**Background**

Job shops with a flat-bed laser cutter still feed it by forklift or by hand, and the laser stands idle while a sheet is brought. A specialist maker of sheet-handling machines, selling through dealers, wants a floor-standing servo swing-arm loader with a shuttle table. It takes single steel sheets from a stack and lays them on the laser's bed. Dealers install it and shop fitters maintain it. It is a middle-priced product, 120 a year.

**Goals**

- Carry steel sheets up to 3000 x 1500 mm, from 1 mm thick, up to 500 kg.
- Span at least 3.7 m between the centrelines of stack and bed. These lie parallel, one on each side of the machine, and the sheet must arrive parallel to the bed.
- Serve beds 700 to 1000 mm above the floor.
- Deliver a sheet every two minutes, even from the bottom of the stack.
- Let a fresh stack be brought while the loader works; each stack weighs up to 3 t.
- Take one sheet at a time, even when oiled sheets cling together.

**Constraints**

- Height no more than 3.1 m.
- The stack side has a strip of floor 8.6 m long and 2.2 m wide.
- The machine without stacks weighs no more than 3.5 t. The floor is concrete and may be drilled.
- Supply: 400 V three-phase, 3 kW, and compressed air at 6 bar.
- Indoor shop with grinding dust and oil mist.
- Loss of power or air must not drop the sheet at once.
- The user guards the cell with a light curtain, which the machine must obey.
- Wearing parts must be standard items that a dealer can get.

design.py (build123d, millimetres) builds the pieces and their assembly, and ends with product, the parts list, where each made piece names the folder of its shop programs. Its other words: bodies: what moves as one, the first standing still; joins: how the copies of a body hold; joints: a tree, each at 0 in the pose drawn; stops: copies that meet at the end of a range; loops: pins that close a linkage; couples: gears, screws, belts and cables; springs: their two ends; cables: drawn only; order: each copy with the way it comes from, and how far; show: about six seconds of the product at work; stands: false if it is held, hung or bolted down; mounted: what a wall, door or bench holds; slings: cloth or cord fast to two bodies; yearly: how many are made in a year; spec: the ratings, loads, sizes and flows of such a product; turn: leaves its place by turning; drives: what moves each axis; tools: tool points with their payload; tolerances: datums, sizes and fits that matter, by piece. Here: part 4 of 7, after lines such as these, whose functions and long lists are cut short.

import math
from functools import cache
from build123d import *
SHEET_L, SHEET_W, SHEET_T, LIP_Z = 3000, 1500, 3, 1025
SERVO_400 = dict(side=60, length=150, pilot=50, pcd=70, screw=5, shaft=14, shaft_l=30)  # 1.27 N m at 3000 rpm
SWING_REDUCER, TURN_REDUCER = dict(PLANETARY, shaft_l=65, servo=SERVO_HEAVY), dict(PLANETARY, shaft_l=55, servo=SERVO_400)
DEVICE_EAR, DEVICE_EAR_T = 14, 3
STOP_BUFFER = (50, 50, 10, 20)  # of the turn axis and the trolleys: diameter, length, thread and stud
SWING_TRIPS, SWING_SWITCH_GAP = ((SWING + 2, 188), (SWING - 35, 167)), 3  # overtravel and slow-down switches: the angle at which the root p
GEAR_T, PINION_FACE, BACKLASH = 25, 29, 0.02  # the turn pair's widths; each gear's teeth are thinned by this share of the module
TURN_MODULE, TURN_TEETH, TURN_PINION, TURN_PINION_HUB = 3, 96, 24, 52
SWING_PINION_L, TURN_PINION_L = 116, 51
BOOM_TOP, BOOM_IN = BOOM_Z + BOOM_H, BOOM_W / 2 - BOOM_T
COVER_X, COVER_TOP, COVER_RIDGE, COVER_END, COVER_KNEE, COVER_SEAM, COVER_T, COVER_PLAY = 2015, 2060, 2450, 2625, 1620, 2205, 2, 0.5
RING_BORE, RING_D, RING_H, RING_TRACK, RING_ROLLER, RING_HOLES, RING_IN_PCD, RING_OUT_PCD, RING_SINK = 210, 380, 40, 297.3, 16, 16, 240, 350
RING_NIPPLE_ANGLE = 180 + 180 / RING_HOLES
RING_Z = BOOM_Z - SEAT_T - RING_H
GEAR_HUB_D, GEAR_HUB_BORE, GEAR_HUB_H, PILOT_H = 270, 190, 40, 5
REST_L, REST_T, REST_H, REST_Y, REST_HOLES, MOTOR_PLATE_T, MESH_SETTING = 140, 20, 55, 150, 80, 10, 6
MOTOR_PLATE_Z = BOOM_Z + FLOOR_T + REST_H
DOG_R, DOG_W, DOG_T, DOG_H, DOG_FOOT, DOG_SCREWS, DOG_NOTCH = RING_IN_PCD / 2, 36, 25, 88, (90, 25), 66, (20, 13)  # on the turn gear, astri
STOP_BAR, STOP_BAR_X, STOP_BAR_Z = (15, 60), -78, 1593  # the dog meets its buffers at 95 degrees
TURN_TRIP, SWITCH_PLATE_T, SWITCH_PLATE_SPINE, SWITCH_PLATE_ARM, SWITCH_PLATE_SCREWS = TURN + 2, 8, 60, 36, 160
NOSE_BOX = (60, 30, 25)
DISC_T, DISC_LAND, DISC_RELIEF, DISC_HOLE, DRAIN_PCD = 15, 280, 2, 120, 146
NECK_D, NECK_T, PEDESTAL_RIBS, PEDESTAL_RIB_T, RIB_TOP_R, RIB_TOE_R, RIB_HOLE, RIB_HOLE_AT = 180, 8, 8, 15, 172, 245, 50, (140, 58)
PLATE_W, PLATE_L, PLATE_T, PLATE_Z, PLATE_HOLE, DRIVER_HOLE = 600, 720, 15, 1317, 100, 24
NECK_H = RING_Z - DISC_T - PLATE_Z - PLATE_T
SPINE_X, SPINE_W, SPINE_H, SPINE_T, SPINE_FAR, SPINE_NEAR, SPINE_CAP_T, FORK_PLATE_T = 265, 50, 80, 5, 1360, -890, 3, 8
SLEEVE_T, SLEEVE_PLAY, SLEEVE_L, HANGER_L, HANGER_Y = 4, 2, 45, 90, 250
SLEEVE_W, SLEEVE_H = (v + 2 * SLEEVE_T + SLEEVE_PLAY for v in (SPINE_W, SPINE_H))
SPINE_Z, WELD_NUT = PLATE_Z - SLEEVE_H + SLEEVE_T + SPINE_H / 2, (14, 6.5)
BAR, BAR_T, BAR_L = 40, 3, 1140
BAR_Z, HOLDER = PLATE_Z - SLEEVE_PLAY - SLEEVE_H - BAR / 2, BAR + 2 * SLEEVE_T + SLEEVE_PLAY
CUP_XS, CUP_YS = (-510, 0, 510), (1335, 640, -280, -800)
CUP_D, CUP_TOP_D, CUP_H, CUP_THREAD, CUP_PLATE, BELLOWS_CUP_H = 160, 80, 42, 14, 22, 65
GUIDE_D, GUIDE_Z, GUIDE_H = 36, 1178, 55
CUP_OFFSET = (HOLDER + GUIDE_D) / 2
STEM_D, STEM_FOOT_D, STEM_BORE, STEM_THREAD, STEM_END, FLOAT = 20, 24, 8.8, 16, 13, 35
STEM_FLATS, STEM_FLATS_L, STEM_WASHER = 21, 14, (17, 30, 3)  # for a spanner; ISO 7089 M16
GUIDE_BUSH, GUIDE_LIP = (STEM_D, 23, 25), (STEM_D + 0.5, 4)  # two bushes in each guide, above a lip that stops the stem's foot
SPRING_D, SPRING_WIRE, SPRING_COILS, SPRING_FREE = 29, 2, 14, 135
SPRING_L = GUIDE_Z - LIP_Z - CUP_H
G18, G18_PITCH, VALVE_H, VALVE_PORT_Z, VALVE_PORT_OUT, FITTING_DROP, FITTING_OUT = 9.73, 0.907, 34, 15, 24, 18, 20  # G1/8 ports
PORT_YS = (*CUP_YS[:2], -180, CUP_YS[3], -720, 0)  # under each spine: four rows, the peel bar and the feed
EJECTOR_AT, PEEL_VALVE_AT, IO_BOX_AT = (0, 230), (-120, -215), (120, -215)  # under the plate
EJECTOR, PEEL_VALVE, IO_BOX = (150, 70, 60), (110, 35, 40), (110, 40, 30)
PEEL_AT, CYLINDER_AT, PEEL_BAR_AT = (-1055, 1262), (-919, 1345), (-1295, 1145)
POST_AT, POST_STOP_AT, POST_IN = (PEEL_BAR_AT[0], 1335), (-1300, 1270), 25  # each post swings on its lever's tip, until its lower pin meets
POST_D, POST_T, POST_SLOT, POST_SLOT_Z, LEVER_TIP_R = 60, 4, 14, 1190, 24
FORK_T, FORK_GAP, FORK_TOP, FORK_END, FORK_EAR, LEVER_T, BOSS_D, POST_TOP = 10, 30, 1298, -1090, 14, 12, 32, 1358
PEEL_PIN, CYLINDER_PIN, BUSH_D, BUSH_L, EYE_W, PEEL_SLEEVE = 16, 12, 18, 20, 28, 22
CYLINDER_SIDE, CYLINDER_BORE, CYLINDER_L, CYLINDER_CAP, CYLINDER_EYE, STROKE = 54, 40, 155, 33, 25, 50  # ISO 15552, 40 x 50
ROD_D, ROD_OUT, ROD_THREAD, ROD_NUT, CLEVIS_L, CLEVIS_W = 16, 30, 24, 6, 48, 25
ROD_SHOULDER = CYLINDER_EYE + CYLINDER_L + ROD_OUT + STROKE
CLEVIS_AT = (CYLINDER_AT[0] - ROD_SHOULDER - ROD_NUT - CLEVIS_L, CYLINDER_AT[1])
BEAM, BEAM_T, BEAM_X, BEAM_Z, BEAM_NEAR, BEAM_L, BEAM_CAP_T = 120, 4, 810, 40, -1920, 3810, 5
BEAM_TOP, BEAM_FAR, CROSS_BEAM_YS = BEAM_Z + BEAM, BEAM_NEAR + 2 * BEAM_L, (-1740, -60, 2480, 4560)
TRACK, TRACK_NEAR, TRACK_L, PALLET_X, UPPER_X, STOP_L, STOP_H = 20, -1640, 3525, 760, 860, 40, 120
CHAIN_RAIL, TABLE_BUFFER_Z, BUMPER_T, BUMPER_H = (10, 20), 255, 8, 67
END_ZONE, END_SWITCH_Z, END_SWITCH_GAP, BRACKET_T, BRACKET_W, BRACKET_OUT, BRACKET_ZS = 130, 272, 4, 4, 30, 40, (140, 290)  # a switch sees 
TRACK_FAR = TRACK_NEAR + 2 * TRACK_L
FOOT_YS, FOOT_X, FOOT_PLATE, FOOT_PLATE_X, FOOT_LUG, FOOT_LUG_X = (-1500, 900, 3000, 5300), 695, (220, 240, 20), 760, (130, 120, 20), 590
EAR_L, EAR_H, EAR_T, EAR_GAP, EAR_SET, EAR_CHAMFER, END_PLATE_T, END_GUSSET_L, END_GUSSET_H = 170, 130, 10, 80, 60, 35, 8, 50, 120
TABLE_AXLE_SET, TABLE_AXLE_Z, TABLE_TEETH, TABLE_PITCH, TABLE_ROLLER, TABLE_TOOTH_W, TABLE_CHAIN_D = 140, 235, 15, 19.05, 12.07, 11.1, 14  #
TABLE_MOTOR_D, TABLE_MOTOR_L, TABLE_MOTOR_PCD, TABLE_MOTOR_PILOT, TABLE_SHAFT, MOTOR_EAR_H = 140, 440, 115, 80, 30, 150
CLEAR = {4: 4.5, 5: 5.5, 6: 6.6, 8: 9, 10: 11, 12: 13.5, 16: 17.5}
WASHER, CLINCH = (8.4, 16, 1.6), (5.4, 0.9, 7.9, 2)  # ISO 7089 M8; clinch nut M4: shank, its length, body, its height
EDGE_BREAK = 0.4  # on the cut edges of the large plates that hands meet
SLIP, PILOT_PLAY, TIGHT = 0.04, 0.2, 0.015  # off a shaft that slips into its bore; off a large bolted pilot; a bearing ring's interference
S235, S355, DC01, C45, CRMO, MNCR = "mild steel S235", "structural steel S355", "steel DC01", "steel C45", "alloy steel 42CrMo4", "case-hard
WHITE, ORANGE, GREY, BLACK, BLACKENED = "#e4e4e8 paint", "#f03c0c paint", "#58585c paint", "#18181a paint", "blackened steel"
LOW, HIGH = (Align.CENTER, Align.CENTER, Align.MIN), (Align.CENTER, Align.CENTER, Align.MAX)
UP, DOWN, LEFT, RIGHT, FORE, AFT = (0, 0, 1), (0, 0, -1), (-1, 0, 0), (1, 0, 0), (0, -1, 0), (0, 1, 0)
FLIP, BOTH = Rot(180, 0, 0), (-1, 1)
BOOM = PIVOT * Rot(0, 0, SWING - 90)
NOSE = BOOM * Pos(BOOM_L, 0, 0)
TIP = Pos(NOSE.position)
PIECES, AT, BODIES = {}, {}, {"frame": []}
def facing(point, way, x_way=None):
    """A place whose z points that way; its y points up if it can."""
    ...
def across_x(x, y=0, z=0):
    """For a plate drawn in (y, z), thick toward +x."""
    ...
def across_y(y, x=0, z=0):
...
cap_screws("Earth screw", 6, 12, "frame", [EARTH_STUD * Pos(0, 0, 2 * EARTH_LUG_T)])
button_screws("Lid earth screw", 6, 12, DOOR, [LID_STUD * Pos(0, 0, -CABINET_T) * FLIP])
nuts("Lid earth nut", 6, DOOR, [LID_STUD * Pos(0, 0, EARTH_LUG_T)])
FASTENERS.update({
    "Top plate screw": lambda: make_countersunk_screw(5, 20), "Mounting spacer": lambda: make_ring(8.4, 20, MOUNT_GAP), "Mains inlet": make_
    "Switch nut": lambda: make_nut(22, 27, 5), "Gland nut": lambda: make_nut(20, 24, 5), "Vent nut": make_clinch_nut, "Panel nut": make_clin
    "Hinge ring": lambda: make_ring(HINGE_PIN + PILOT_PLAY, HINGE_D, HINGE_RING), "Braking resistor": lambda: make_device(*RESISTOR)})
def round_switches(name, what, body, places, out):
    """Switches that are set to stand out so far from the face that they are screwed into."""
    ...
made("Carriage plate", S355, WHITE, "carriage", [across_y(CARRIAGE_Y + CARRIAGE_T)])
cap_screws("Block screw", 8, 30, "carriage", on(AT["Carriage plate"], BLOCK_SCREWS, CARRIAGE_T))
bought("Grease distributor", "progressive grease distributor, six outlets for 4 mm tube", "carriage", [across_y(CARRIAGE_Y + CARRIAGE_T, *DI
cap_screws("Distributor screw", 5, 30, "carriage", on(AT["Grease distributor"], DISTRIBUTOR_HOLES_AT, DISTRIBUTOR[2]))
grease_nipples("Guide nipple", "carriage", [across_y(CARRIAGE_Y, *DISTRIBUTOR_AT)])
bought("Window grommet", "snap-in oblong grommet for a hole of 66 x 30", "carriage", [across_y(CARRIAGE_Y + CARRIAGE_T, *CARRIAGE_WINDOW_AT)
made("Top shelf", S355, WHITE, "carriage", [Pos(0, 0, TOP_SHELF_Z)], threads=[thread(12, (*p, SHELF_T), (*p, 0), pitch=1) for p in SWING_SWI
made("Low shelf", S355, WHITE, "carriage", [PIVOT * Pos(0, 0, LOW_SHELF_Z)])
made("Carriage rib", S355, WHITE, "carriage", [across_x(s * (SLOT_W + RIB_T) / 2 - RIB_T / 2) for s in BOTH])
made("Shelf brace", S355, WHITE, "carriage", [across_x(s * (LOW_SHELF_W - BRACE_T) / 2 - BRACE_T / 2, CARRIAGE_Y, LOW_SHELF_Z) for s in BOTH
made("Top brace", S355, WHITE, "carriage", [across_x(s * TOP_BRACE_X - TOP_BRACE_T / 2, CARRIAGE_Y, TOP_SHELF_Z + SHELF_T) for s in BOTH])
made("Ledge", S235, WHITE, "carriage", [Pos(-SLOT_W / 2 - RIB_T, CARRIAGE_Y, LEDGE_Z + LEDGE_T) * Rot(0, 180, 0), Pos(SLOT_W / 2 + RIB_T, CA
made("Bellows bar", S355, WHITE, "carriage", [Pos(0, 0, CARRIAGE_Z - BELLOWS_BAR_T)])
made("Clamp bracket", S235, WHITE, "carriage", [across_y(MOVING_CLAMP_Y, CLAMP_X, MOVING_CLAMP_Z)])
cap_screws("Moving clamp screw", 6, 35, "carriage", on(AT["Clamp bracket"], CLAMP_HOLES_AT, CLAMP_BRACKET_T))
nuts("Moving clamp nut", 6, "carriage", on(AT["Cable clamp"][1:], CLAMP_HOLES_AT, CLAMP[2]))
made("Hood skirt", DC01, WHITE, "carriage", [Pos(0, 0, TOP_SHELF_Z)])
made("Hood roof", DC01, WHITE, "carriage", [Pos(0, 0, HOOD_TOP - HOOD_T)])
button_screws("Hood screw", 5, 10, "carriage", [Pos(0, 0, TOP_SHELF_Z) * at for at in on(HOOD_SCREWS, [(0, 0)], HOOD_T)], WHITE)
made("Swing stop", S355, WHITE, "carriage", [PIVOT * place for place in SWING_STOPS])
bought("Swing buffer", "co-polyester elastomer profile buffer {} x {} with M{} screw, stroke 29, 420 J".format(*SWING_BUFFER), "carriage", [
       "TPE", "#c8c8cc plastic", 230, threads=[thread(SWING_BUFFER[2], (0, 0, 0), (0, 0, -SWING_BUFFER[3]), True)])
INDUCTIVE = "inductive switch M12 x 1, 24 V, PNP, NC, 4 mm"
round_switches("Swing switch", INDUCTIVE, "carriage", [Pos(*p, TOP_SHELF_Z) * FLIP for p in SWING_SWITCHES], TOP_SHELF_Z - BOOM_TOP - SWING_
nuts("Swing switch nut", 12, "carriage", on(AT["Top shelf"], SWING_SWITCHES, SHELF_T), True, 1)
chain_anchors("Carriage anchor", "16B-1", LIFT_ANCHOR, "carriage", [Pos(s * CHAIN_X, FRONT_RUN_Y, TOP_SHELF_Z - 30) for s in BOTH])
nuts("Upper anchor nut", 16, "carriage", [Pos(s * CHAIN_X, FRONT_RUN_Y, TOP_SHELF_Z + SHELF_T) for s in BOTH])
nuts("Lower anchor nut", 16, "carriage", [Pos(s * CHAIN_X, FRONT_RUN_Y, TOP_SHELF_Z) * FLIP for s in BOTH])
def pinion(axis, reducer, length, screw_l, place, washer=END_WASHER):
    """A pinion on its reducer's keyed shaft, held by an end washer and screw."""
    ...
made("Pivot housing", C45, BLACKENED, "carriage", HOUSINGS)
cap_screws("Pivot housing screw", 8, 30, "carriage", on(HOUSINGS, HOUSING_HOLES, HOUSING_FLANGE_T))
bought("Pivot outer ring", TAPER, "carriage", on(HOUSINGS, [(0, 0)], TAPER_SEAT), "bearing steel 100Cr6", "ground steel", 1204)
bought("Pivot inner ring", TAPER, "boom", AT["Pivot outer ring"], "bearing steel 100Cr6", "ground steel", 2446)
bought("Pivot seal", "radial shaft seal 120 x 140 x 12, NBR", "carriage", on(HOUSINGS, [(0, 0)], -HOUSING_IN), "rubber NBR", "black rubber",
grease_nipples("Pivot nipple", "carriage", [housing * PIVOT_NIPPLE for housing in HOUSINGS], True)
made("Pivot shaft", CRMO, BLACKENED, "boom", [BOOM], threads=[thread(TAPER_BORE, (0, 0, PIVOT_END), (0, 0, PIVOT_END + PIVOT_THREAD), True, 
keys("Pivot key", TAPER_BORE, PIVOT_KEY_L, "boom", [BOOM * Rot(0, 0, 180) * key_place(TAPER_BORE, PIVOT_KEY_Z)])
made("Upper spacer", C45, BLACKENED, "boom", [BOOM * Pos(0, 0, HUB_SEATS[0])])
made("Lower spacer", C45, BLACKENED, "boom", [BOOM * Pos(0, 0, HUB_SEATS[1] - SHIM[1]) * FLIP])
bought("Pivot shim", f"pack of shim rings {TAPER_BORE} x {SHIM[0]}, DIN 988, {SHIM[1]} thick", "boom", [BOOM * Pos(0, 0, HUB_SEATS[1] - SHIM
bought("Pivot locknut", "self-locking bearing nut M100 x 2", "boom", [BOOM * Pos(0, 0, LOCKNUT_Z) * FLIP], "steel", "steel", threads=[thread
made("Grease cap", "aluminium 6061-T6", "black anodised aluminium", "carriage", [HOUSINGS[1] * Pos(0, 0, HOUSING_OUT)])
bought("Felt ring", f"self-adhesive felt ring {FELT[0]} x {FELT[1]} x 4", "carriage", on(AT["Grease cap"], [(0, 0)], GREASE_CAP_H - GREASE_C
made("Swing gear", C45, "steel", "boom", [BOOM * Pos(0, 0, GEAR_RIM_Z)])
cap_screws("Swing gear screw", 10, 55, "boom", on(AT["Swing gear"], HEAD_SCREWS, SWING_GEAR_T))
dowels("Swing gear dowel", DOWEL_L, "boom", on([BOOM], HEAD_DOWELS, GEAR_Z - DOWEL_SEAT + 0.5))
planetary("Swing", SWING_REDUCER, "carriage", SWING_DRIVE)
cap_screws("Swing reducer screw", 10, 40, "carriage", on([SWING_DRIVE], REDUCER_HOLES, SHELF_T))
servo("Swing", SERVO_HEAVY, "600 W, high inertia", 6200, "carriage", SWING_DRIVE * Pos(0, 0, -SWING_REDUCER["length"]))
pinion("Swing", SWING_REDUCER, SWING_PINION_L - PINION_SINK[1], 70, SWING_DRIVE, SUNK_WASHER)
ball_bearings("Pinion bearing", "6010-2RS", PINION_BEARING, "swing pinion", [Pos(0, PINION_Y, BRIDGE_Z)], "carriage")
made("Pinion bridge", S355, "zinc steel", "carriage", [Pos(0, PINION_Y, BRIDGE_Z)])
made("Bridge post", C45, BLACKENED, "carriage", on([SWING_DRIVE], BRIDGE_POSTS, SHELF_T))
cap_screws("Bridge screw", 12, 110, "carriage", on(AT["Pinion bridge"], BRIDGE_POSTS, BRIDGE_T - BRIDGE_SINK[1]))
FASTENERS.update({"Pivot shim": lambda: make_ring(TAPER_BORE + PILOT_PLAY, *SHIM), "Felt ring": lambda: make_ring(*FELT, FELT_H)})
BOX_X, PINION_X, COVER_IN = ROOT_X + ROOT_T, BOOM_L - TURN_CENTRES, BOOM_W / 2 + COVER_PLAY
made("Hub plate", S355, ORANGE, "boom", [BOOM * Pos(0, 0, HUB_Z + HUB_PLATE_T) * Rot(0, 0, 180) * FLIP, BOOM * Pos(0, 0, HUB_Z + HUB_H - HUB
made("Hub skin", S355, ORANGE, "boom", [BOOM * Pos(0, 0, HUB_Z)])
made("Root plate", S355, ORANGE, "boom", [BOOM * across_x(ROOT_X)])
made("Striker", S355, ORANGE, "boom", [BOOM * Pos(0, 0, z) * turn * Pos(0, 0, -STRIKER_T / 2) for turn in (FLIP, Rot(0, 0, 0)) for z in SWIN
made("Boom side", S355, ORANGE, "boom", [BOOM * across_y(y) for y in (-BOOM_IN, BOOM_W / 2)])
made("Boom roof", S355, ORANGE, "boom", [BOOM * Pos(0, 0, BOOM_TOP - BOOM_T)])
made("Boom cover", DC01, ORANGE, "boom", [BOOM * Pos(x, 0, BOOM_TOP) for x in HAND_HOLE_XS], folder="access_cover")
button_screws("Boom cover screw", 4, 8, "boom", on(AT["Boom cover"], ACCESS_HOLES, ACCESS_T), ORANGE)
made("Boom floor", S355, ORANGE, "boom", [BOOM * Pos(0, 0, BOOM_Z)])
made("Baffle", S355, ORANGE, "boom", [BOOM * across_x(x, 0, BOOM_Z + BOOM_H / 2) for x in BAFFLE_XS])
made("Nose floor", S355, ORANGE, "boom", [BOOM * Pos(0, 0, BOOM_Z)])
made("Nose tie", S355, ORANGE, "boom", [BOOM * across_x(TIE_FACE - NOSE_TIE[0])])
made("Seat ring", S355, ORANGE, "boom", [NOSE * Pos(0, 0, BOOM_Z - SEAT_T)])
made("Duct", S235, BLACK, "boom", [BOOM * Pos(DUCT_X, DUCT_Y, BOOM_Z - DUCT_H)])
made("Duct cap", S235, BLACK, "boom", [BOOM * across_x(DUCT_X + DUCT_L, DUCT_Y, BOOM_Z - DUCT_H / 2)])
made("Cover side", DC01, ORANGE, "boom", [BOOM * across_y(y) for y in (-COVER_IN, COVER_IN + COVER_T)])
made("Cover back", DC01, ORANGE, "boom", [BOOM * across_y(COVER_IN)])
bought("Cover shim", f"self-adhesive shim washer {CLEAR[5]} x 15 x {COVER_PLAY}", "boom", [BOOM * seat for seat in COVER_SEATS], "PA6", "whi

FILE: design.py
button_screws("Cover screw", 5, 10, "boom", on(AT["Cover shim"], [(0, 0)], COVER_PLAY + COVER_T), ORANGE)
FASTENERS.update({"Cover shim": lambda: make_ring(CLEAR[5], 15, COVER_PLAY), "Boom cover": make_access_cover})

# ================================================================ tip bearing and turn drive
GEAR_HOLES, DISC_HOLES = (circle_of(RING_IN_PCD, RING_HOLES // 2, start) for start in (0, 360 / RING_HOLES))
REST_HOLES_AT = [(s * REST_HOLES / 2, 0) for s in BOTH]
MOTOR_PLATE = BOOM * Pos(PINION_X, 0, MOTOR_PLATE_Z)
TURN_DRIVE, TURN_PHASE = MOTOR_PLATE * Pos(0, 0, MOTOR_PLATE_T) * FLIP * Rot(0, 0, 90), Rot(0, 0, 180 / TURN_PINION)
TURN_HOLES = circle_of(TURN_REDUCER["pcd"], 4, 45)
TURN_GEAR_Z = RING_Z + RING_H + GEAR_HUB_H
DOG_Z, SWITCH_PLATE_Z, STOP_BAR_MIDDLE = TURN_GEAR_Z + GEAR_T, STOP_BAR_Z + STOP_BAR[1], STOP_BAR_X - STOP_BAR[0] / 2
DOG_HOLES, SWITCH_PLATE_HOLES = [(s * DOG_SCREWS / 2, -DOG_R) for s in BOTH], [(STOP_BAR_MIDDLE, s * SWITCH_PLATE_SCREWS / 2) for s in BOTH]
TURN_SWITCHES = [(-round(DOG_W / 2 + DOG_R * math.sin(math.radians(TURN_TRIP - 90))), s * DOG_R) for s in BOTH]
RING_NIPPLE = Rot(0, 0, RING_NIPPLE_ANGLE) * facing((RING_D / 2, 0, RING_H / 2), RIGHT)


@cache
def make_tip_outer_ring():
    track, v = RING_TRACK + 0.5, 0.707 * RING_ROLLER
    with BuildPart() as ring:
        revolve(half_section((track, 0), (RING_D, 0, 2), (RING_D, RING_H, 2), (track, RING_H), (track, RING_H / 2 + v), (track + 2 * v, RING_H / 2), (track, RING_H / 2 - v)), Axis.Z)
        with Locations(*[(*p, RING_H) for p in circle_of(RING_OUT_PCD, RING_HOLES)]):
            CounterBoreHole(7, 10, RING_SINK)
        with Locations(RING_NIPPLE):  # the grease's way to the rollers
            bore(6, 8)
            bore(3, (RING_D - track) / 2)
    return ring.part


@cache
def make_tip_inner_ring():  # the crossed rollers are one ridge
    land, v = RING_TRACK - 0.5, 0.707 * RING_ROLLER
    with BuildPart() as ring:
        revolve(half_section((RING_BORE, 0, 2), (land, 0), (land, RING_H / 2 - v), (RING_TRACK, RING_H / 2 - v), (RING_TRACK + 2 * v, RING_H / 2), (RING_TRACK, RING_H / 2 + v), (land, RING_H / 2 + v), (land, RING_H), (RING_BORE, RING_H, 2)), Axis.Z)
        with Locations(*circle_of(RING_IN_PCD, RING_HOLES)):
            Hole(12 / 2)
    return ring.part


@cache
def make_gear_hub():
    pilot = RING_BORE - PILOT_PLAY
    with BuildPart() as hub:
        revolve(half_section((GEAR_HUB_BORE, -PILOT_H, 1), (pilot, -PILOT_H, 1), (pilot, 0), (GEAR_HUB_D, 0, 0.5), (GEAR_HUB_D, GEAR_HUB_H, 0.5), (pilot, GEAR_HUB_H), (pilot, GEAR_HUB_H + PILOT_H, 1), (GEAR_HUB_BORE, GEAR_HUB_H + PILOT_H, 1)), Axis.Z)
        with Locations(*GEAR_HOLES):
            Hole(CLEAR[12] / 2)
    return hub.part


@cache
def make_turn_gear():  # the teeth that meet the pinion are induction-hardened
    with BuildPart() as gear:
        with BuildSketch():
            add(gear_outline(TURN_MODULE, TURN_TEETH))
            Circle(RING_BORE / 2, mode=Mode.SUBTRACT)
            holes(CLEAR[12], GEAR_HOLES)
            holes(10, DOG_HOLES)
        extrude(amount=GEAR_T)
    return gear.part


@cache
def make_turn_dog():
    with BuildPart() as dog:
        with BuildSketch():
            panel(-DOG_FOOT[0] / 2, DOG_FOOT[0] / 2, 0, DOG_FOOT[1])
            panel(-DOG_W / 2, DOG_W / 2, 0, DOG_H)
            window((DOG_NOTCH[0], 2 * DOG_NOTCH[1]), [(0, 0)], 1.5)
        extrude(amount=DOG_T)
        with Locations(*[facing((x, DOG_FOOT[1], DOG_T / 2), AFT) for x, _ in DOG_HOLES]):
            bore(CLEAR[10], DOG_FOOT[1])
    return dog.part


@cache
def make_stop_bar():
    thick, high = STOP_BAR
    with BuildPart() as bar:
        Box(thick, 2 * BOOM_IN, high, align=HIGH)
        with Locations(*[facing((thick / 2, s * DOG_R, -high / 2), RIGHT) for s in BOTH]):
            bore(STOP_BUFFER[2], thick)
        with Locations(*[(0, y) for _, y in SWITCH_PLATE_HOLES]):
            blind_thread(6, 15)
    return bar.part


@cache
def make_switch_plate():
    rear, wide = STOP_BAR_MIDDLE - SWITCH_PLATE_SPINE / 2, SWITCH_PLATE_ARM / 2
    with BuildPart() as plate:
        with BuildSketch():
            panel(rear, rear + SWITCH_PLATE_SPINE, -DOG_R, DOG_R)
            for x, y in TURN_SWITCHES:
                panel(rear, x + wide, y - wide, y + wide)
            fillet(vertices(), 5)
            holes(12, TURN_SWITCHES)
            holes(CLEAR[6], SWITCH_PLATE_HOLES)
            holes(4, around((STOP_BAR_MIDDLE, 0), ear_holes(NOSE_BOX)))
        extrude(amount=SWITCH_PLATE_T)
    return plate.part


@cache
def make_turn_pinion():
    with BuildPart() as pinion:
        pinion_features(TURN_MODULE, TURN_PINION, PINION_FACE, TURN_PINION_HUB, TURN_PINION_L, TURN_REDUCER["shaft"])
    return pinion.part


@cache
def make_motor_rest():
    with BuildPart() as rest:
        Box(REST_L, REST_T, REST_H, align=HIGH)
        with Locations(*REST_HOLES_AT):
            blind_thread(8, 18)
    return rest.part

@cache
def make_motor_plate():
    with BuildPart() as plate:
        with BuildSketch():
            RectangleRounded(REST_L, 2 * BOOM_IN - 4, 6)
            Circle(TURN_REDUCER["pilot"] / 2, mode=Mode.SUBTRACT)
            holes(CLEAR[10], TURN_HOLES)
            with Locations(*corners_of(REST_HOLES, 2 * REST_Y)):  # slots, to set the mesh
                SlotCenterToCenter(MESH_SETTING, CLEAR[8], mode=Mode.SUBTRACT)
        extrude(amount=MOTOR_PLATE_T)
    return plate.part


def make_turn_reducer():
    return make_planetary_case(**TURN_REDUCER)


def make_turn_reducer_input():
    return make_reducer_input(SERVO_400, 0.6 * TURN_REDUCER["length"])


def make_turn_reducer_output():
    return make_planetary_output(**TURN_REDUCER)


def make_turn_motor():
    return make_servo_case(**SERVO_400)


def make_turn_rotor():
    return make_servo_rotor(**SERVO_400)


RING = "bolted crossed roller bearing 210 x 380 x 40, static 281 kN"
bought("Tip outer ring", RING, "boom", [NOSE * Pos(0, 0, RING_Z + RING_H) * FLIP], "bearing steel", ORANGE, 11895, threads=[thread(6, RING_NIPPLE.position, (RING_NIPPLE * Pos(0, 0, -8)).position)])
grease_nipples("Ring nipple", "boom", [AT["Tip outer ring"][0] * RING_NIPPLE])
bought("Tip inner ring", RING, "suction frame", [TIP * Pos(0, 0, RING_Z + RING_H) * FLIP], "bearing steel", "ground steel", 9405, threads=[thread(12, (*p, RING_H), (*p, 0)) for p in circle_of(RING_IN_PCD, RING_HOLES)])
cap_screws("Tip ring screw", 12, 40, "boom", on(AT["Tip outer ring"], circle_of(RING_OUT_PCD, RING_HOLES), RING_H - RING_SINK))
made("Gear hub", S355, BLACKENED, "suction frame", [TIP * Pos(0, 0, RING_Z + RING_H)])
made("Turn gear", C45, "steel", "suction frame", [TIP * Pos(0, 0, TURN_GEAR_Z)])
cap_screws("Turn gear screw", 12, 90, "suction frame", on([TIP], GEAR_HOLES, TURN_GEAR_Z + GEAR_T))
made("Motor rest", S235, ORANGE, "boom", on([MOTOR_PLATE], [(0, s * REST_Y) for s in BOTH]))
made("Motor plate", S235, "zinc steel", "boom", [MOTOR_PLATE])
washers("Motor plate washer", "boom", on([MOTOR_PLATE], corners_of(REST_HOLES, 2 * REST_Y), MOTOR_PLATE_T))
cap_screws("Motor plate screw", 8, 25, "boom", on(AT["Motor plate washer"], [(0, 0)], WASHER[2]))
planetary("Turn", TURN_REDUCER, "boom", TURN_DRIVE, TURN_PHASE)
cap_screws("Turn reducer screw", 10, 30, "boom", on([TURN_DRIVE], TURN_HOLES, MOTOR_PLATE_T))
servo("Turn", SERVO_400, "400 W", 1900, "boom", TURN_DRIVE * Pos(0, 0, -TURN_REDUCER["length"]))
pinion("Turn", TURN_REDUCER, TURN_PINION_L, 30, TURN_DRIVE * TURN_PHASE)
# With 500 kg the frame carries 75 J at 30 degrees a second: the motor's brake stops it in 6 degrees, and a buffer alone can too
made("Turn dog", S355, "zinc steel", "suction frame", [TIP * across_y(DOG_T / 2 - DOG_R, 0, DOG_Z)])
cap_screws("Turn dog screw", 10, 45, "suction frame", on([TIP], DOG_HOLES, DOG_Z + DOG_FOOT[1]))
made("Stop bar", S355, ORANGE, "boom", [NOSE * Pos(STOP_BAR_MIDDLE, 0, SWITCH_PLATE_Z)])
stop_buffers("Turn buffer", "boom", [NOSE * facing((STOP_BAR_X, s * DOG_R, STOP_BAR_Z + STOP_BAR[1] / 2), RIGHT) for s in BOTH])
made("Switch plate", S235, "zinc steel", "boom", [NOSE * Pos(0, 0, SWITCH_PLATE_Z)], threads=[thread(12, (*p, SWITCH_PLATE_T), (*p, 0), pitch=1) for p in TURN_SWITCHES])
cap_screws("Switch plate screw", 6, 20, "boom", on(AT["Switch plate"], SWITCH_PLATE_HOLES, SWITCH_PLATE_T))
round_switches("Turn switch", INDUCTIVE, "boom", [at * FLIP for at in on(AT["Switch plate"], TURN_SWITCHES)], SWITCH_PLATE_Z - DOG_Z - DOG_H - SWING_SWITCH_GAP)
nuts("Turn switch nut", 12, "boom", on(AT["Switch plate"], TURN_SWITCHES, SWITCH_PLATE_T), True, 1)
bought("Nose box", "junction box 24 V with keyed plugs, 16 poles", "boom", on(AT["Switch plate"], [(STOP_BAR_MIDDLE, 0)], SWITCH_PLATE_T), "PA6", "black plastic", 70)
cap_screws("Nose box screw", 4, 10, "boom", on(AT["Nose box"], ear_holes(NOSE_BOX), DEVICE_EAR_T))
FASTENERS["Nose box"] = lambda: make_device(*NOSE_BOX)


# ================================================================ pedestal
UNDER_PLATE = {"Ejector": (EJECTOR, EJECTOR_AT), "Peel valve": (PEEL_VALVE, PEEL_VALVE_AT), "Signal box": (IO_BOX, IO_BOX_AT)}
CONTACT_AT, LEAD_HOLE_AT = (0, CUP_YS[2]), (90, CUP_YS[2])


@cache
def make_turntable():
    with BuildPart() as disc:
        revolve(half_section((DISC_HOLE, 0), (RING_D, 0, EDGE_BREAK), (RING_D, DISC_T - DISC_RELIEF, EDGE_BREAK), (DISC_LAND, DISC_T - DISC_RELIEF), (DISC_LAND, DISC_T), (RING_BORE - PILOT_PLAY, DISC_T), (RING_BORE - PILOT_PLAY, DISC_T + PILOT_H), (DISC_HOLE, DISC_T + PILOT_H)), Axis.Z)
        with Locations(*DISC_HOLES):
            Hole(CLEAR[12] / 2)
        with Locations(*circle_of(DRAIN_PCD, 6)):  # drains
            Hole(CLEAR[6] / 2)
    return disc.part


@cache
def make_neck():
    with BuildPart() as neck:
        drum(NECK_D, 0, NECK_H)
        Hole(NECK_D / 2 - NECK_T)
    return neck.part


@cache
def make_pedestal_rib():
    with BuildPart() as rib:
        with BuildSketch():
            Polygon((NECK_D / 2, 0), (RIB_TOE_R, 0), (RIB_TOE_R, 8), (RIB_TOP_R, NECK_H), (NECK_D / 2, NECK_H), align=None)
            holes(RIB_HOLE, [RIB_HOLE_AT])
        extrude(amount=PEDESTAL_RIB_T)
    return rib.part


@cache
def make_frame_plate():
    with BuildPart() as plate:
        with BuildSketch():
            RectangleRounded(PLATE_W, PLATE_L, 15)
            Circle(PLATE_HOLE / 2, mode=Mode.SUBTRACT)
            holes(DRIVER_HOLE, DISC_HOLES)
            holes(4, [p for size, at in UNDER_PLATE.values() for p in around(at, ear_holes(size))])
            holes(12, [CONTACT_AT])
            holes(16, [LEAD_HOLE_AT])
        extrude(amount=PLATE_T)
        break_edges(plate)
    return plate.part


made("Turntable", S235, ORANGE, "suction frame", [TIP * Pos(0, 0, RING_Z - DISC_T)])
cap_screws("Turntable screw", 12, 40, "suction frame", [at * FLIP for at in on([TIP], DISC_HOLES, RING_Z - DISC_T)])
made("Neck", S235, ORANGE, "suction frame", [TIP * Pos(0, 0, PLATE_Z + PLATE_T)])
made("Pedestal rib", S235, ORANGE, "suction frame", [TIP * Rot(0, 0, 360 * k / PEDESTAL_RIBS) * across_y(PEDESTAL_RIB_T / 2, 0, PLATE_Z + PLATE_T) for k in range(PEDESTAL_RIBS)])
made("Frame plate", S235, ORANGE, "suction frame", [TIP * Pos(0, 0, PLATE_Z)], threads=[thread(12, (*CONTACT_AT, PLATE_T), (*CONTACT_AT, 0), pitch=1)])
for unit, what, finish, grams in (("Ejector", "compact vacuum ejector 24 V, 300 l/min, normally open, with check valve, blow-off valve, filter and vacuum switch", "anodised aluminium", 950),
                                  ("Peel valve", "5/3 solenoid valve 24 V 3 W, closed at centre, with flow controls, 8 bar", "anodised aluminium", 280), ("Signal box", "sensor and valve distribution box 24 V, four M12 sockets", "black plastic", 150)):
    bought(unit, what, "suction frame", [TIP * Pos(*UNDER_PLATE[unit][1], PLATE_Z) * FLIP], "aluminium", finish, grams)
    FASTENERS[unit] = lambda case=UNDER_PLATE[unit][0]: make_device(*case)
cap_screws("Unit screw", 4, 12, "suction frame", [at for unit, (case, _) in UNDER_PLATE.items() for at in on(AT[unit], ear_holes(case), DEVICE_EAR_T)])
round_switches("Contact switch", "photoelectric switch M12 x 1 with background suppression, 24 V, PNP", "suction frame", [TIP * Pos(*CONTACT_AT, PLATE_Z) * FLIP], 0)  # set to 25: it sees the valve below after 12 of float
nuts("Contact switch nut", 12, "suction frame", [TIP * Pos(*CONTACT_AT, PLATE_Z + PLATE_T)], True, 1)

# ================================================================ suction frame
SPINE_L, SPINE_Y = SPINE_FAR - SPINE_NEAR, (SPINE_FAR + SPINE_NEAR) / 2
BAR_YS = [y - CUP_OFFSET for y in CUP_YS]
CUPS = [(x, y) for y in CUP_YS for x in CUP_XS]
STEMS = [f"stem {k + 1}" for k in range(len(CUPS))]
STEM_Z, GUIDE_TOP, PEEL_BAR_TOP = LIP_Z + CUP_H, GUIDE_Z + GUIDE_H, PEEL_BAR_AT[1] + BAR / 2
PEEL_CUPS = [(x, PEEL_BAR_AT[0]) for x in CUP_XS]

@cache
def make_spine():  # closed at both ends, it is the vacuum manifold and its buffer
    with BuildPart() as spine:
        box_tube(SPINE_W, SPINE_H, SPINE_T, SPINE_L)
        with Locations(*[facing((0, -SPINE_H / 2, SPINE_Y - y), FORE) for y in PORT_YS]):
            bore(G18, SPINE_T)
    return spine.part


def make_spine_end(t):
    with BuildPart() as cap:
        with BuildSketch():
            RectangleRounded(SPINE_W, SPINE_H, 2 * SPINE_T)
        extrude(amount=t)
    return cap.part


def make_spine_cap():
    return make_spine_end(SPINE_CAP_T)


def make_fork_plate():
    return make_spine_end(FORK_PLATE_T)


def make_sleeve(w, h, length):
    """A length of tube that slides over another, with a hole in its +x wall for the clamp screw."""
    with BuildPart() as sleeve:
        box_tube(w, h, SLEEVE_T, length)
        with Locations(facing((w / 2, 0, 0), RIGHT)):
            bore(CLEAR[8], SLEEVE_T)
    return sleeve.part


@cache
def make_hanger():
    return make_sleeve(SLEEVE_W, SLEEVE_H, HANGER_L)


@cache
def make_bar_sleeve():
    return make_sleeve(SLEEVE_W, SLEEVE_H, SLEEVE_L)


@cache
def make_holder():
    return make_sleeve(HOLDER, HOLDER, SLEEVE_L)


@cache
def make_cross_bar():
    with BuildPart() as bar:
        box_tube(BAR, BAR, BAR_T, BAR_L)
    return bar.part


@cache
def make_tube_plug():
    with BuildPart() as plug:
        with BuildSketch():
            RectangleRounded(BAR, BAR, 2 * BAR_T)
        extrude(amount=4)
        with BuildSketch():
            RectangleRounded(BAR - 2 * BAR_T + 0.06, BAR - 2 * BAR_T + 0.06, BAR_T)
            RectangleRounded(BAR - 4 * BAR_T, BAR - 4 * BAR_T, BAR_T, mode=Mode.SUBTRACT)
        extrude(amount=-12)
    return plug.part


@cache
def make_clamp_knob():
    with BuildPart() as knob:
        revolve(half_section((0, 0), (8, 0, 0.6), (8, 16), (14, 16), (16, 28), (30, 32), (30, 44, 2), (0, 44)), Axis.Z)
        with Locations(*[(*p, 28) for p in circle_of(36, 6)]):
            Cylinder(5.5, 16, align=LOW, mode=Mode.SUBTRACT)
    return knob.part


@cache
def make_stem_guide():
    with BuildPart() as guide:
        revolve(half_section((GUIDE_LIP[0], 0, 0.5), (GUIDE_D, 0, 1), (GUIDE_D, GUIDE_H, 1), (GUIDE_BUSH[1], GUIDE_H, 0.5), (GUIDE_BUSH[1], GUIDE_LIP[1]), GUIDE_LIP), Axis.Z)
    return guide.part


def stem_section(foot, shank, shank_d):
    """A hollow stem from the cup's top: M16 x 1.5 at both ends, each with its relief; a thick foot, and a thinner shank above it."""
    top, relief = shank + STEM_END, STEM_THREAD - 2.2
    return half_section((STEM_BORE, 1 - CUP_THREAD), (STEM_THREAD, 1 - CUP_THREAD, 1), (STEM_THREAD, -3), (relief, -3), (relief, 0), (STEM_FOOT_D, 0, 0.3), (STEM_FOOT_D, foot, 0.3), (shank_d, foot), (shank_d, shank, 0.3),
                        (relief, shank), (relief, shank + 3), (STEM_THREAD, shank + 3), (STEM_THREAD, top, 1), (G18, top), (G18, top - 9), (STEM_BORE, top - 9))


def stem_flats():
    with Locations(*[(s * (STEM_FLATS + STEM_FOOT_D) / 2, 0, 0) for s in BOTH]):
        Box(STEM_FOOT_D, STEM_FOOT_D, STEM_FLATS_L, align=LOW, mode=Mode.SUBTRACT)


@cache
def make_stem():
    with BuildPart() as stem:
        revolve(stem_section(SPRING_L - FLOAT, GUIDE_TOP - STEM_Z, STEM_D - 0.1), Axis.Z)
        stem_flats()
    return stem.part


@cache
def make_peel_stem():
    foot = PEEL_BAR_TOP - BAR - LIP_Z - BELLOWS_CUP_H
    with BuildPart() as stem:
        revolve(stem_section(foot, foot + BAR - 1, STEM_THREAD), Axis.Z)
        stem_flats()
    return stem.part


@cache
def make_stem_spring():
    with BuildPart() as spring:
        drum(SPRING_D, 0, SPRING_L)
        Hole(SPRING_D / 2 - SPRING_WIRE)
    return spring.part


def cup_inside(top):
    """From the cup's tapped hub down to the underside of its plate."""
    return [(STEM_THREAD, top), (STEM_THREAD, top - CUP_THREAD - 1), (G18, top - CUP_THREAD - 1), (G18, top - CUP_PLATE), (CUP_TOP_D, top - CUP_PLATE)]


@cache
def make_cup():
    with BuildPart() as cup:
        revolve(half_section(*cup_inside(CUP_H), (CUP_D - 14, 0), (CUP_D, 0), (CUP_D, 3), (CUP_TOP_D + 12, CUP_H - 4), (CUP_TOP_D, CUP_H)), Axis.Z)
    return cup.part


@cache
def make_bellows_cup():
    high = BELLOWS_CUP_H
    with BuildPart() as cup:
        revolve(half_section(*cup_inside(high), (CUP_D - 22, 0.5 * high), (CUP_D - 62, 0.24 * high), (CUP_D - 32, 0), (CUP_D - 16, 0), (CUP_D - 16, 3), (CUP_D - 46, 0.24 * high), (CUP_D, 0.44 * high), (CUP_D, 0.52 * high), (CUP_TOP_D + 16, high - 4), (CUP_TOP_D, high)), Axis.Z)
    return cup.part


@cache
def make_check_valve():  # its ball and screen are left out
    with BuildPart() as valve:
        revolve(half_section((0, -6), (G18, -6, 0.6), (G18, 0), (0, 0)), Axis.Z)
        hexagon(13, 0, 5)
        Hole(5.5 / 2)
    return valve.part


def push_in_port(z, way, length):
    with Locations(facing((0, 0, z), way)):
        drum(14, 0, length)
        drum(8, length - 14, length, Mode.SUBTRACT)


def air_passage(z, ports):
    drum(6, -6, z + 3, Mode.SUBTRACT)
    with Locations(*[facing((0, 0, z), way) for way in ports]):
        drum(6, 0, VALVE_PORT_OUT, Mode.SUBTRACT)


@cache
def make_cup_valve():
    with BuildPart() as valve:
        revolve(half_section((0, -6), (G18, -6, 0.6), (G18, 0), (16, 0), (16, VALVE_H - 11), (10, VALVE_H - 11), (10, VALVE_H - 8), (20, VALVE_H - 8), (20, VALVE_H, 1.5), (0, VALVE_H)), Axis.Z)
        push_in_port(VALVE_PORT_Z, RIGHT, VALVE_PORT_OUT)
        air_passage(VALVE_PORT_Z, [RIGHT])
    return valve.part


def make_fitting(*ports):
    with BuildPart() as fitting:
        revolve(half_section((0, -6), (G18, -6, 0.6), (G18, 0), (15, 0), (15, FITTING_DROP + 8, 2), (0, FITTING_DROP + 8)), Axis.Z)
        for way in ports:
            push_in_port(FITTING_DROP, way, FITTING_OUT)
        air_passage(FITTING_DROP, ports)
    return fitting.part


@cache
def make_hose_tee():
    return make_fitting(LEFT, RIGHT)


@cache
def make_hose_elbow():
    return make_fitting(RIGHT)


@cache
def make_sheet():
    with BuildPart() as sheet:
        Box(SHEET_W, SHEET_L, SHEET_T, align=HIGH)
    return sheet.part


def sleeves(ys, top):
    """On both spines, the clamp screw outward. A spine lies on its hangers' floors, and the bar sleeves hang on it by their roofs."""
    return [TIP * facing((s * (SPINE_X + SLEEVE_PLAY / 2), y, top - SLEEVE_H / 2), (0, -s, 0)) for y in ys for s in BOTH]


def weld_nuts(name, sleeves, width):
    bought(name, "hexagon weld nut DIN 929 M8", "suction frame", [at * facing((width / 2, 0, 0), RIGHT) for at in sleeves], "mild steel", GREY, threads=[thread(8, (0, 0, 0), (0, 0, WELD_NUT[1]))])
    FASTENERS[name] = lambda: make_nut(8, *WELD_NUT)


def port(side, y, turn=0):
    return TIP * Pos(side * SPINE_X, y, SPINE_Z - SPINE_H / 2) * Rot(0, 0, turn) * FLIP


def bar_ends(bars):
    return at_both_ends(bars, BAR_L / 2)


def cup_threads(high):
    return [thread(STEM_THREAD, (0, 0, high), (0, 0, high - CUP_THREAD - 1), pitch=1.5), thread(G18, (0, 0, high - CUP_PLATE), (0, 0, high - CUP_THREAD - 1), pitch=G18_PITCH)]


def check_valves(name, body, cups, high):
    """Each shuts when its cup leaks, so that the others keep their vacuum"""
    bought(name, "screw-in vacuum flow check valve G1/8, shuts at 25 l/min", body, [at * FLIP for at in on(cups, [(0, 0)], high - CUP_PLATE)], "brass", "brass", 8, threads=G18_MALE)
    FASTENERS[name] = make_check_valve


G18_MALE = [thread(G18, (0, 0, 0), (0, 0, -6), True, G18_PITCH)]
made("Spine", S235, GREY, "suction frame", [TIP * across_y(SPINE_Y, s * SPINE_X, SPINE_Z) for s in BOTH])
made("Spine cap", S235, GREY, "suction frame", [TIP * across_y(SPINE_FAR + SPINE_CAP_T, s * SPINE_X, SPINE_Z) for s in BOTH])
made("Fork plate", S235, GREY, "suction frame", [TIP * across_y(SPINE_NEAR, s * SPINE_X, SPINE_Z) for s in BOTH])
made("Hanger", S235, GREY, "suction frame", sleeves((HANGER_Y, -HANGER_Y), PLATE_Z))
made("Bar sleeve", S235, GREY, "suction frame", sleeves(BAR_YS, PLATE_Z - SLEEVE_PLAY))

weld_nuts("Hanger nut", AT["Hanger"], SLEEVE_W)
weld_nuts("Sleeve nut", AT["Bar sleeve"], SLEEVE_W)
bought("Sleeve screw", "ISO4017 M8x20", "suction frame", on(AT["Hanger nut"] + AT["Sleeve nut"], [(0, 0)], 20 - SLEEVE_T - SLEEVE_PLAY))
nuts("Sleeve lock nut", 8, "suction frame", on(AT["Hanger nut"] + AT["Sleeve nut"], [(0, 0)], WELD_NUT[1]), True)
made("Cross bar", S235, "#303034 paint", "suction frame", [TIP * across_x(0, y, BAR_Z) for y in BAR_YS])
made("Holder", S235, GREY, "suction frame", [TIP * facing((x, y - CUP_OFFSET, BAR_Z + SLEEVE_PLAY / 2), RIGHT, UP) for x, y in CUPS])
weld_nuts("Holder nut", AT["Holder"], HOLDER)
made("Stem guide", S235, GREY, "suction frame", on([TIP], CUPS, GUIDE_Z))
bought("Guide bush", f"wrapped composite bush {GUIDE_BUSH[0]} x {GUIDE_BUSH[1]} x {GUIDE_BUSH[2]}", "suction frame", [at * Pos(0, 0, GUIDE_LIP[1] + k * GUIDE_BUSH[2]) for at in AT["Stem guide"] for k in range(2)], "bronze", "bronze")
FASTENERS["Guide bush"] = lambda: make_ring(*GUIDE_BUSH)
bought("Clamp knob", "star knob 30 with M8 x 16 stud", "suction frame", on([TIP], around((0, -CUP_OFFSET), CUPS), BAR_Z + BAR / 2), "PA6", "black plastic", 18, threads=[thread(8, (0, 0, 0), (0, 0, 16), True)])
made("Stem", C45, "zinc steel", STEMS, on([TIP], CUPS, STEM_Z))
made("Stem spring", "spring steel", "zinc steel", "suction frame", AT["Stem"])
bought("Stem washer", "ISO7089 M16", STEMS, on([TIP], CUPS, GUIDE_TOP))
nuts("Stem nut", STEM_THREAD, STEMS, on([TIP], CUPS, GUIDE_TOP + STEM_WASHER[2]), True, 1.5)
bought("Cup", "flat vacuum cup 160, oil-resistant NBR on an aluminium plate, M16 x 1.5, 1 kN at -0.6 bar", STEMS, on([TIP], CUPS, LIP_Z), "rubber NBR", "black rubber", 380, threads=cup_threads(CUP_H))
check_valves("Check valve", STEMS, AT["Cup"], CUP_H)
VALVE = "angle shut-off valve G1/8 with 8 mm push-in port"
bought("Cup valve", VALVE, STEMS, [TIP * Pos(x, y, GUIDE_TOP + STEM_END) * Rot(0, 0, 0 if x < 0 else 180) for x, y in CUPS], "brass", "black plastic", 35, threads=G18_MALE)
bought("Hose tee", "push-in tee G1/8 for 8 mm hose", "suction frame", [port(-1, y) for y in PORT_YS[:-1]], "brass", "black plastic", 20, threads=G18_MALE)
bought("Hose elbow", "push-in elbow G1/8 for 8 mm hose", "suction frame", [*[port(1, y) for y in PORT_YS[:-1]], port(-1, PORT_YS[-1]), port(1, PORT_YS[-1], 180)], "brass", "black plastic", 16, threads=G18_MALE)
bought("Bar plug", "ribbed plug for tube 40 x 40 x 3", "suction frame", bar_ends(AT["Cross bar"]), "LDPE", "black plastic")
bought("Sheet", f"steel sheet {SHEET_L} x {SHEET_W} x {SHEET_T}", "suction frame", [TIP * Pos(0, 0, LIP_Z)], S235, "#565658 paint", prop=True)

# ================================================================ peel mechanism: 300 N up at the cups; on a stiff sheet the cylinders stall short of their stroke
# The levers' tips rise 105 and come 63 inward. The bar hangs from them on its posts, so it only pulls up, and follows the sheet's end as this curls
FORK_Y, SPINE_LOW, POST_L = SPINE_NEAR - FORK_PLATE_T, SPINE_Z - SPINE_H / 2, POST_TOP - PEEL_BAR_TOP
BARRELS, RODS, LEVERS = ([f"{side} {part}" for side in ("left", "right")] for part in ("barrel", "rod", "lever"))
CYLINDERS = [TIP * facing((s * SPINE_X, *CYLINDER_AT), FORE, (-s, 0, 0)) for s in BOTH]  # ports inward
CYLINDER_PORTS = (CYLINDER_EYE + CYLINDER_CAP / 2, CYLINDER_EYE + CYLINDER_L - CYLINDER_CAP / 2)
PISTON_L = CYLINDER_L - 2 * CYLINDER_CAP - STROKE


@cache
def make_fork():
    y, z = CYLINDER_AT
    with BuildPart() as fork:
        with BuildSketch():
            Polygon((FORK_Y, SPINE_LOW), (FORK_Y, z - 20), (y + FORK_EAR, z), (y - FORK_EAR, z), (y - FORK_EAR, FORK_TOP + 10), (y - FORK_EAR - 10, FORK_TOP), (FORK_END + 15, FORK_TOP), (FORK_END, FORK_TOP - 15), (FORK_END, SPINE_LOW), align=None)
            with Locations(CYLINDER_AT):
                Circle(FORK_EAR)
            holes(PEEL_PIN, [PEEL_AT])
            holes(CYLINDER_PIN, [CYLINDER_AT])
        extrude(amount=FORK_T)
    return fork.part


@cache
def make_lever():
    (y, z), heel, horn, top = POST_AT, PEEL_AT[0] + 27, CLEVIS_AT[0] + 16, POST_TOP + 3
    arm = Vector(*POST_STOP_AT) - Vector(y, z)  # the lower edge is tangent to the tip, and to the post's lower pin when that is swung in
    normal = arm.normalized().rotate(Axis.Z, POST_IN - math.degrees(math.acos((LEVER_TIP_R + CYLINDER_PIN / 2) / arm.length)))
    start = Vector(y, z) + normal * LEVER_TIP_R
    with BuildPart() as lever:
        with BuildSketch():
            Polygon((heel, SPINE_LOW + 12), (heel, FORK_TOP - 20), (heel - 12, FORK_TOP - 9), (horn + 90, FORK_TOP - 5), (horn, CLEVIS_AT[1] - 18), (horn, top), (y - LEVER_TIP_R, top), (y - LEVER_TIP_R, z),
                    (start.X, start.Y), (start.X + (start.Y - SPINE_LOW) * normal.Y / normal.X, SPINE_LOW), (heel - 12, SPINE_LOW), align=None)
            with Locations(POST_AT):
                Circle(LEVER_TIP_R)
            holes(BOSS_D + 0.3, [PEEL_AT, POST_AT])
            holes(CYLINDER_PIN, [CLEVIS_AT])
        extrude(amount=LEVER_T)
    return lever.part


@cache
def make_lever_boss():
    half = EYE_W / 2
    with BuildPart() as boss:
        revolve(half_section((BUSH_D, -half, 0.5), (BOSS_D, -half, 0.5), (BOSS_D, half, 0.5), (BUSH_D, half, 0.5)), Axis.Z)
    return boss.part


@cache
def make_post():
    middle = POST_TOP - POST_L / 2
    with BuildPart() as post:
        box_tube(BAR, POST_D, POST_T, POST_L)
        with BuildSketch(facing((0, POST_D / 2, POST_L / 2), AFT, UP)):  # lets the lever in
            SlotOverall(2 * (POST_TOP - POST_SLOT_Z), POST_SLOT)
        extrude(amount=-POST_T, mode=Mode.SUBTRACT)
        for (y, z), d in ((POST_AT, PEEL_PIN), (POST_STOP_AT, CYLINDER_PIN)):
            with Locations(facing((BAR / 2, y - POST_AT[0], z - middle), RIGHT)):
                bore(d, BAR)
    return post.part


@cache
def make_peel_bar():
    with BuildPart() as bar:
        box_tube(BAR, BAR, BAR_T, BAR_L)
        with Locations(*[facing((0, BAR / 2, x), AFT) for x in CUP_XS]):
            bore(PEEL_SLEEVE, BAR)
    return bar.part


@cache
def make_cylinder_barrel():
    front = CYLINDER_EYE + CYLINDER_L
    with BuildPart() as barrel:
        with BuildSketch(Plane.XY.offset(CYLINDER_EYE - 9), Plane.XY.offset(CYLINDER_EYE), Plane.XY.offset(front - CYLINDER_CAP)):
            RectangleRounded(CYLINDER_SIDE, CYLINDER_SIDE, 5)
        extrude(amount=CYLINDER_CAP)
        drum(CYLINDER_BORE + 6, CYLINDER_EYE, front)
        with Locations(*corners_of(38, 38)):  # tie rods
            drum(7, CYLINDER_EYE, front)
        drum(35, front, front + 21)
        with BuildSketch(Plane.YZ):  # rear eye
            Circle(12)
            panel(-12, 12, 0, CYLINDER_EYE)
            Circle(CYLINDER_PIN / 2, mode=Mode.SUBTRACT)
        extrude(amount=EYE_W / 2, both=True)
        with Locations(*[facing((CYLINDER_SIDE / 2, 0, z), RIGHT) for z in CYLINDER_PORTS]):  # push-in ports
            drum(14, 0, 14)
        drum(CYLINDER_BORE, CYLINDER_EYE + CYLINDER_CAP, front - CYLINDER_CAP, Mode.SUBTRACT)
        drum(ROD_D + 0.1, front - CYLINDER_CAP, front + 21, Mode.SUBTRACT)
    return barrel.part


@cache
def make_cylinder_rod():
    piston = CYLINDER_EYE + CYLINDER_CAP + STROKE
    with BuildPart() as rod:
        revolve(half_section((0, piston), (CYLINDER_BORE - 0.1, piston), (CYLINDER_BORE - 0.1, piston + PISTON_L), (ROD_D, piston + PISTON_L), (ROD_D, ROD_SHOULDER), (12, ROD_SHOULDER), (12, ROD_SHOULDER + ROD_THREAD, 1), (0, ROD_SHOULDER + ROD_THREAD)), Axis.Z)
    return rod.part


@cache
def make_clevis():  # ISO 8140, M12 x 1.25
    with BuildPart() as clevis:
        drum(20, 0, 16)
        with BuildSketch(Plane.YZ):
            panel(-12, 12, 16, CLEVIS_L)
            with Locations((0, CLEVIS_L)):
                Circle(12)
                Circle(CYLINDER_PIN / 2, mode=Mode.SUBTRACT)
        extrude(amount=CLEVIS_W / 2, both=True)
        with Locations((0, 0, CLEVIS_L - 24)):
            Box(LEVER_T + 0.6, 30, CLEVIS_L, align=LOW, mode=Mode.SUBTRACT)
        drum(12, 0, 24, Mode.SUBTRACT)
    return clevis.part


def peel_pins(point, length):
    return [TIP * facing((s * (SPINE_X + length / 2), *point), (s, 0, 0)) for s in BOTH]


CYLINDER = "tie-rod air cylinder ISO 15552, 40 x 50, with rear eye, 754 N at 6 bar"
made("Fork", S235, GREY, "suction frame", [TIP * across_x(s * SPINE_X + t * (FORK_GAP + FORK_T) / 2 - FORK_T / 2) for s in BOTH for t in BOTH])
made("Lever", S235, GREY, LEVERS, [TIP * across_x(s * SPINE_X - LEVER_T / 2) for s in BOTH])
made("Lever boss", S235, GREY, LEVERS, [TIP * across_x(s * SPINE_X, *at) for s in BOTH for at in (PEEL_AT, POST_AT)])
bought("Lever bush", f"wrapped composite bush {PEEL_PIN} x {BUSH_D} x {BUSH_L}", LEVERS, on(AT["Lever boss"], [(0, 0)], -BUSH_L / 2), "bronze", "bronze")
made("Post", S235, GREY, "peel bar", [TIP * Pos(s * SPINE_X, POST_AT[0], POST_TOP - POST_L / 2) for s in BOTH])
made("Peel bar", S235, GREY, "peel bar", [TIP * across_x(0, *PEEL_BAR_AT)])
bought("Peel plug", "ribbed plug for tube 40 x 40 x 3", "peel bar", bar_ends(AT["Peel bar"]), "LDPE", "#58585c plastic")
bought("Peel sleeve", f"plain steel spacer sleeve 16.5 x {PEEL_SLEEVE} x {BAR}", "peel bar", on([TIP], PEEL_CUPS, PEEL_BAR_TOP - BAR), "mild steel", GREY)  # takes the nut's pull through the tube
made("Peel stem", C45, "zinc steel", "peel bar", on([TIP], PEEL_CUPS, LIP_Z + BELLOWS_CUP_H))
nuts("Peel stem nut", STEM_THREAD, "peel bar", on([TIP], PEEL_CUPS, PEEL_BAR_TOP), True, 1.5)
bought("Bellows cup", "bellows vacuum cup 160, 1.5 folds, oil-resistant NBR, M16 x 1.5", "peel bar", on([TIP], PEEL_CUPS, LIP_Z), "rubber NBR", "black rubber", 450, threads=cup_threads(BELLOWS_CUP_H))
check_valves("Peel check valve", "peel bar", AT["Bellows cup"], BELLOWS_CUP_H)
bought("Peel cup valve", VALVE, "peel bar", [at * Rot(0, 0, 90) for at in on([TIP], PEEL_CUPS, PEEL_BAR_TOP - 1 + STEM_END)], "brass", "black plastic", 35, threads=G18_MALE)
bought("Cylinder barrel", CYLINDER, BARRELS, CYLINDERS, "aluminium", "anodised aluminium", 850)
bought("Cylinder rod", CYLINDER, RODS, CYLINDERS, "steel", "chrome", 330, threads=[thread(12, (0, 0, ROD_SHOULDER), (0, 0, ROD_SHOULDER + ROD_THREAD), True, 1.25)])
nuts("Rod nut", 12, RODS, on(CYLINDERS, [(0, 0)], ROD_SHOULDER), True, 1.25)
bought("Clevis", "rod clevis ISO 8140, M12 x 1.25", RODS, on(CYLINDERS, [(0, 0)], ROD_SHOULDER + ROD_NUT), "steel", "zinc steel", threads=[thread(12, (0, 0, 0), (0, 0, 24), pitch=1.25)])
axles("Lever pin", PEEL_PIN, SPINE_W, "suction frame", peel_pins(PEEL_AT, SPINE_W))
axles("Post pin", PEEL_PIN, BAR, "peel bar", peel_pins(POST_AT, BAR))
axles("Stop pin", CYLINDER_PIN, BAR, "peel bar", peel_pins(POST_STOP_AT, BAR))
axles("Barrel pin", CYLINDER_PIN, SPINE_W, "suction frame", peel_pins(CYLINDER_AT, SPINE_W))
axles("Clevis pin", CYLINDER_PIN, CLEVIS_W, RODS, peel_pins(CLEVIS_AT, CLEVIS_W))
FASTENERS.update({"Sleeve screw": lambda: make_hexagon_bolt(8, 20), "Peel sleeve": lambda: make_ring(STEM_THREAD + 0.5, PEEL_SLEEVE, BAR),
                  "Bar plug": make_tube_plug, "Peel plug": make_tube_plug, "Peel cup valve": make_cup_valve, "Stem washer": lambda: make_ring(*STEM_WASHER), "Lever bush": lambda: make_ring(PEEL_PIN, BUSH_D, BUSH_L)})


# ================================================================ shuttle table: rail frame
CROSS_BEAM_L, FOOT_Z = 2 * BEAM_X - BEAM, BEAM_Z - FOOT_PLATE[2]
ENDS = [TIP * Pos(s * BEAM_X, y, BEAM_TOP) * Rot(0, 0, turn) for y, turn in ((BEAM_NEAR, 0), (BEAM_FAR, 180)) for s in BOTH]  # y points along the beam
AXLE_AT, MOTOR_HOLES = (TABLE_AXLE_SET, TABLE_AXLE_Z - BEAM_TOP), circle_of(TABLE_MOTOR_PCD, 4, 45)
LUG_FOOT_Y = CROSS_BEAM_YS[0] - BEAM / 2 - END_GUSSET_L / 2 - 5
FEET = [*[(s * FOOT_X, y) for s in BOTH for y in FOOT_YS], *[(s * FOOT_LUG_X, LUG_FOOT_Y) for s in BOTH]]
TABLE_MOTORS = [TIP * facing((s * (BEAM_X - EAR_GAP / 2 - EAR_T), BEAM_FAR - TABLE_AXLE_SET, TABLE_AXLE_Z), (s, 0, 0)) for s in BOTH]
TABLE_SHAFTS, RETURNS, TABLE_SPROCKET_Z, TABLE_HUB_L = ["pallet shaft", "upper shaft"], ["pallet return", "upper return"], EAR_T + EAR_GAP / 2, 35
TRACK_ENDS = [(TRACK_NEAR, 1), (TRACK_FAR, -1)]  # each with the way along the track
END_BRACKETS = [TIP * across_y(y + s * (STOP_BUFFER[1] + END_ZONE) + BRACKET_W / 2, x + BEAM / 2) for x in (-BEAM_X, BEAM_X) for y, s in TRACK_ENDS]  # beside each trolley's flanged wheels
BRACKET_CORNERS = [(0, BRACKET_ZS[0]), *[(BRACKET_OUT, z) for z in BRACKET_ZS]]
END_SEATS = [facing((BRACKET_OUT - BRACKET_T, END_SWITCH_Z, BRACKET_W / 2), LEFT), facing((BRACKET_OUT, END_SWITCH_Z, BRACKET_W / 2), RIGHT)]


@cache
def make_rail_beam():
    with BuildPart() as beam:
        box_tube(BEAM, BEAM, BEAM_T, BEAM_L)
    return beam.part


@cache
def make_cross_beam():
    with BuildPart() as beam:
        box_tube(BEAM, BEAM, BEAM_T, CROSS_BEAM_L)
    return beam.part


@cache
def make_beam_cap():
    with BuildPart() as cap:
        with BuildSketch():
            RectangleRounded(BEAM, BEAM, 2 * BEAM_T)
        extrude(amount=BEAM_CAP_T)
    return cap.part


@cache
def make_track():
    with BuildPart() as track:
        Box(TRACK, TRACK_L, TRACK, align=LOW)
    return track.part


@cache
def make_track_stop():
    with BuildPart() as stop:
        Box(TRACK, STOP_L, STOP_H, align=LOW)
        with Locations(facing((0, STOP_L / 2, TABLE_BUFFER_Z - BEAM_TOP), AFT)):
            blind_thread(STOP_BUFFER[2], STOP_BUFFER[3] + 3)
    return stop.part


@cache
def make_chain_rail():  # the lower strand runs on it by its rollers
    with BuildPart() as rail:
        Box(CHAIN_RAIL[0], TRACK_L, CHAIN_RAIL[1], align=LOW)
    return rail.part


@cache
def make_switch_bracket():
    with BuildPart() as bracket:
        extrude(folded_section(BRACKET_CORNERS, BRACKET_T), amount=BRACKET_W, dir=UP)
        with Locations(END_SEATS[1]):
            bore(12.5, BRACKET_T)
    return bracket.part


@cache
def make_foot_plate():
    with BuildPart() as plate:
        with BuildSketch():
            RectangleRounded(*FOOT_PLATE[:2], 10)
            holes(20, [(FOOT_X - FOOT_PLATE_X, 0)])
        extrude(amount=FOOT_PLATE[2])
    return plate.part


@cache
def make_foot_lug():
    with BuildPart() as lug:
        with BuildSketch():
            with Locations((0, FOOT_LUG[1] / 2 - 35)):
                RectangleRounded(*FOOT_LUG[:2], 10)
            holes(20, [(0, 0)])
        extrude(amount=FOOT_LUG[2])
    return lug.part
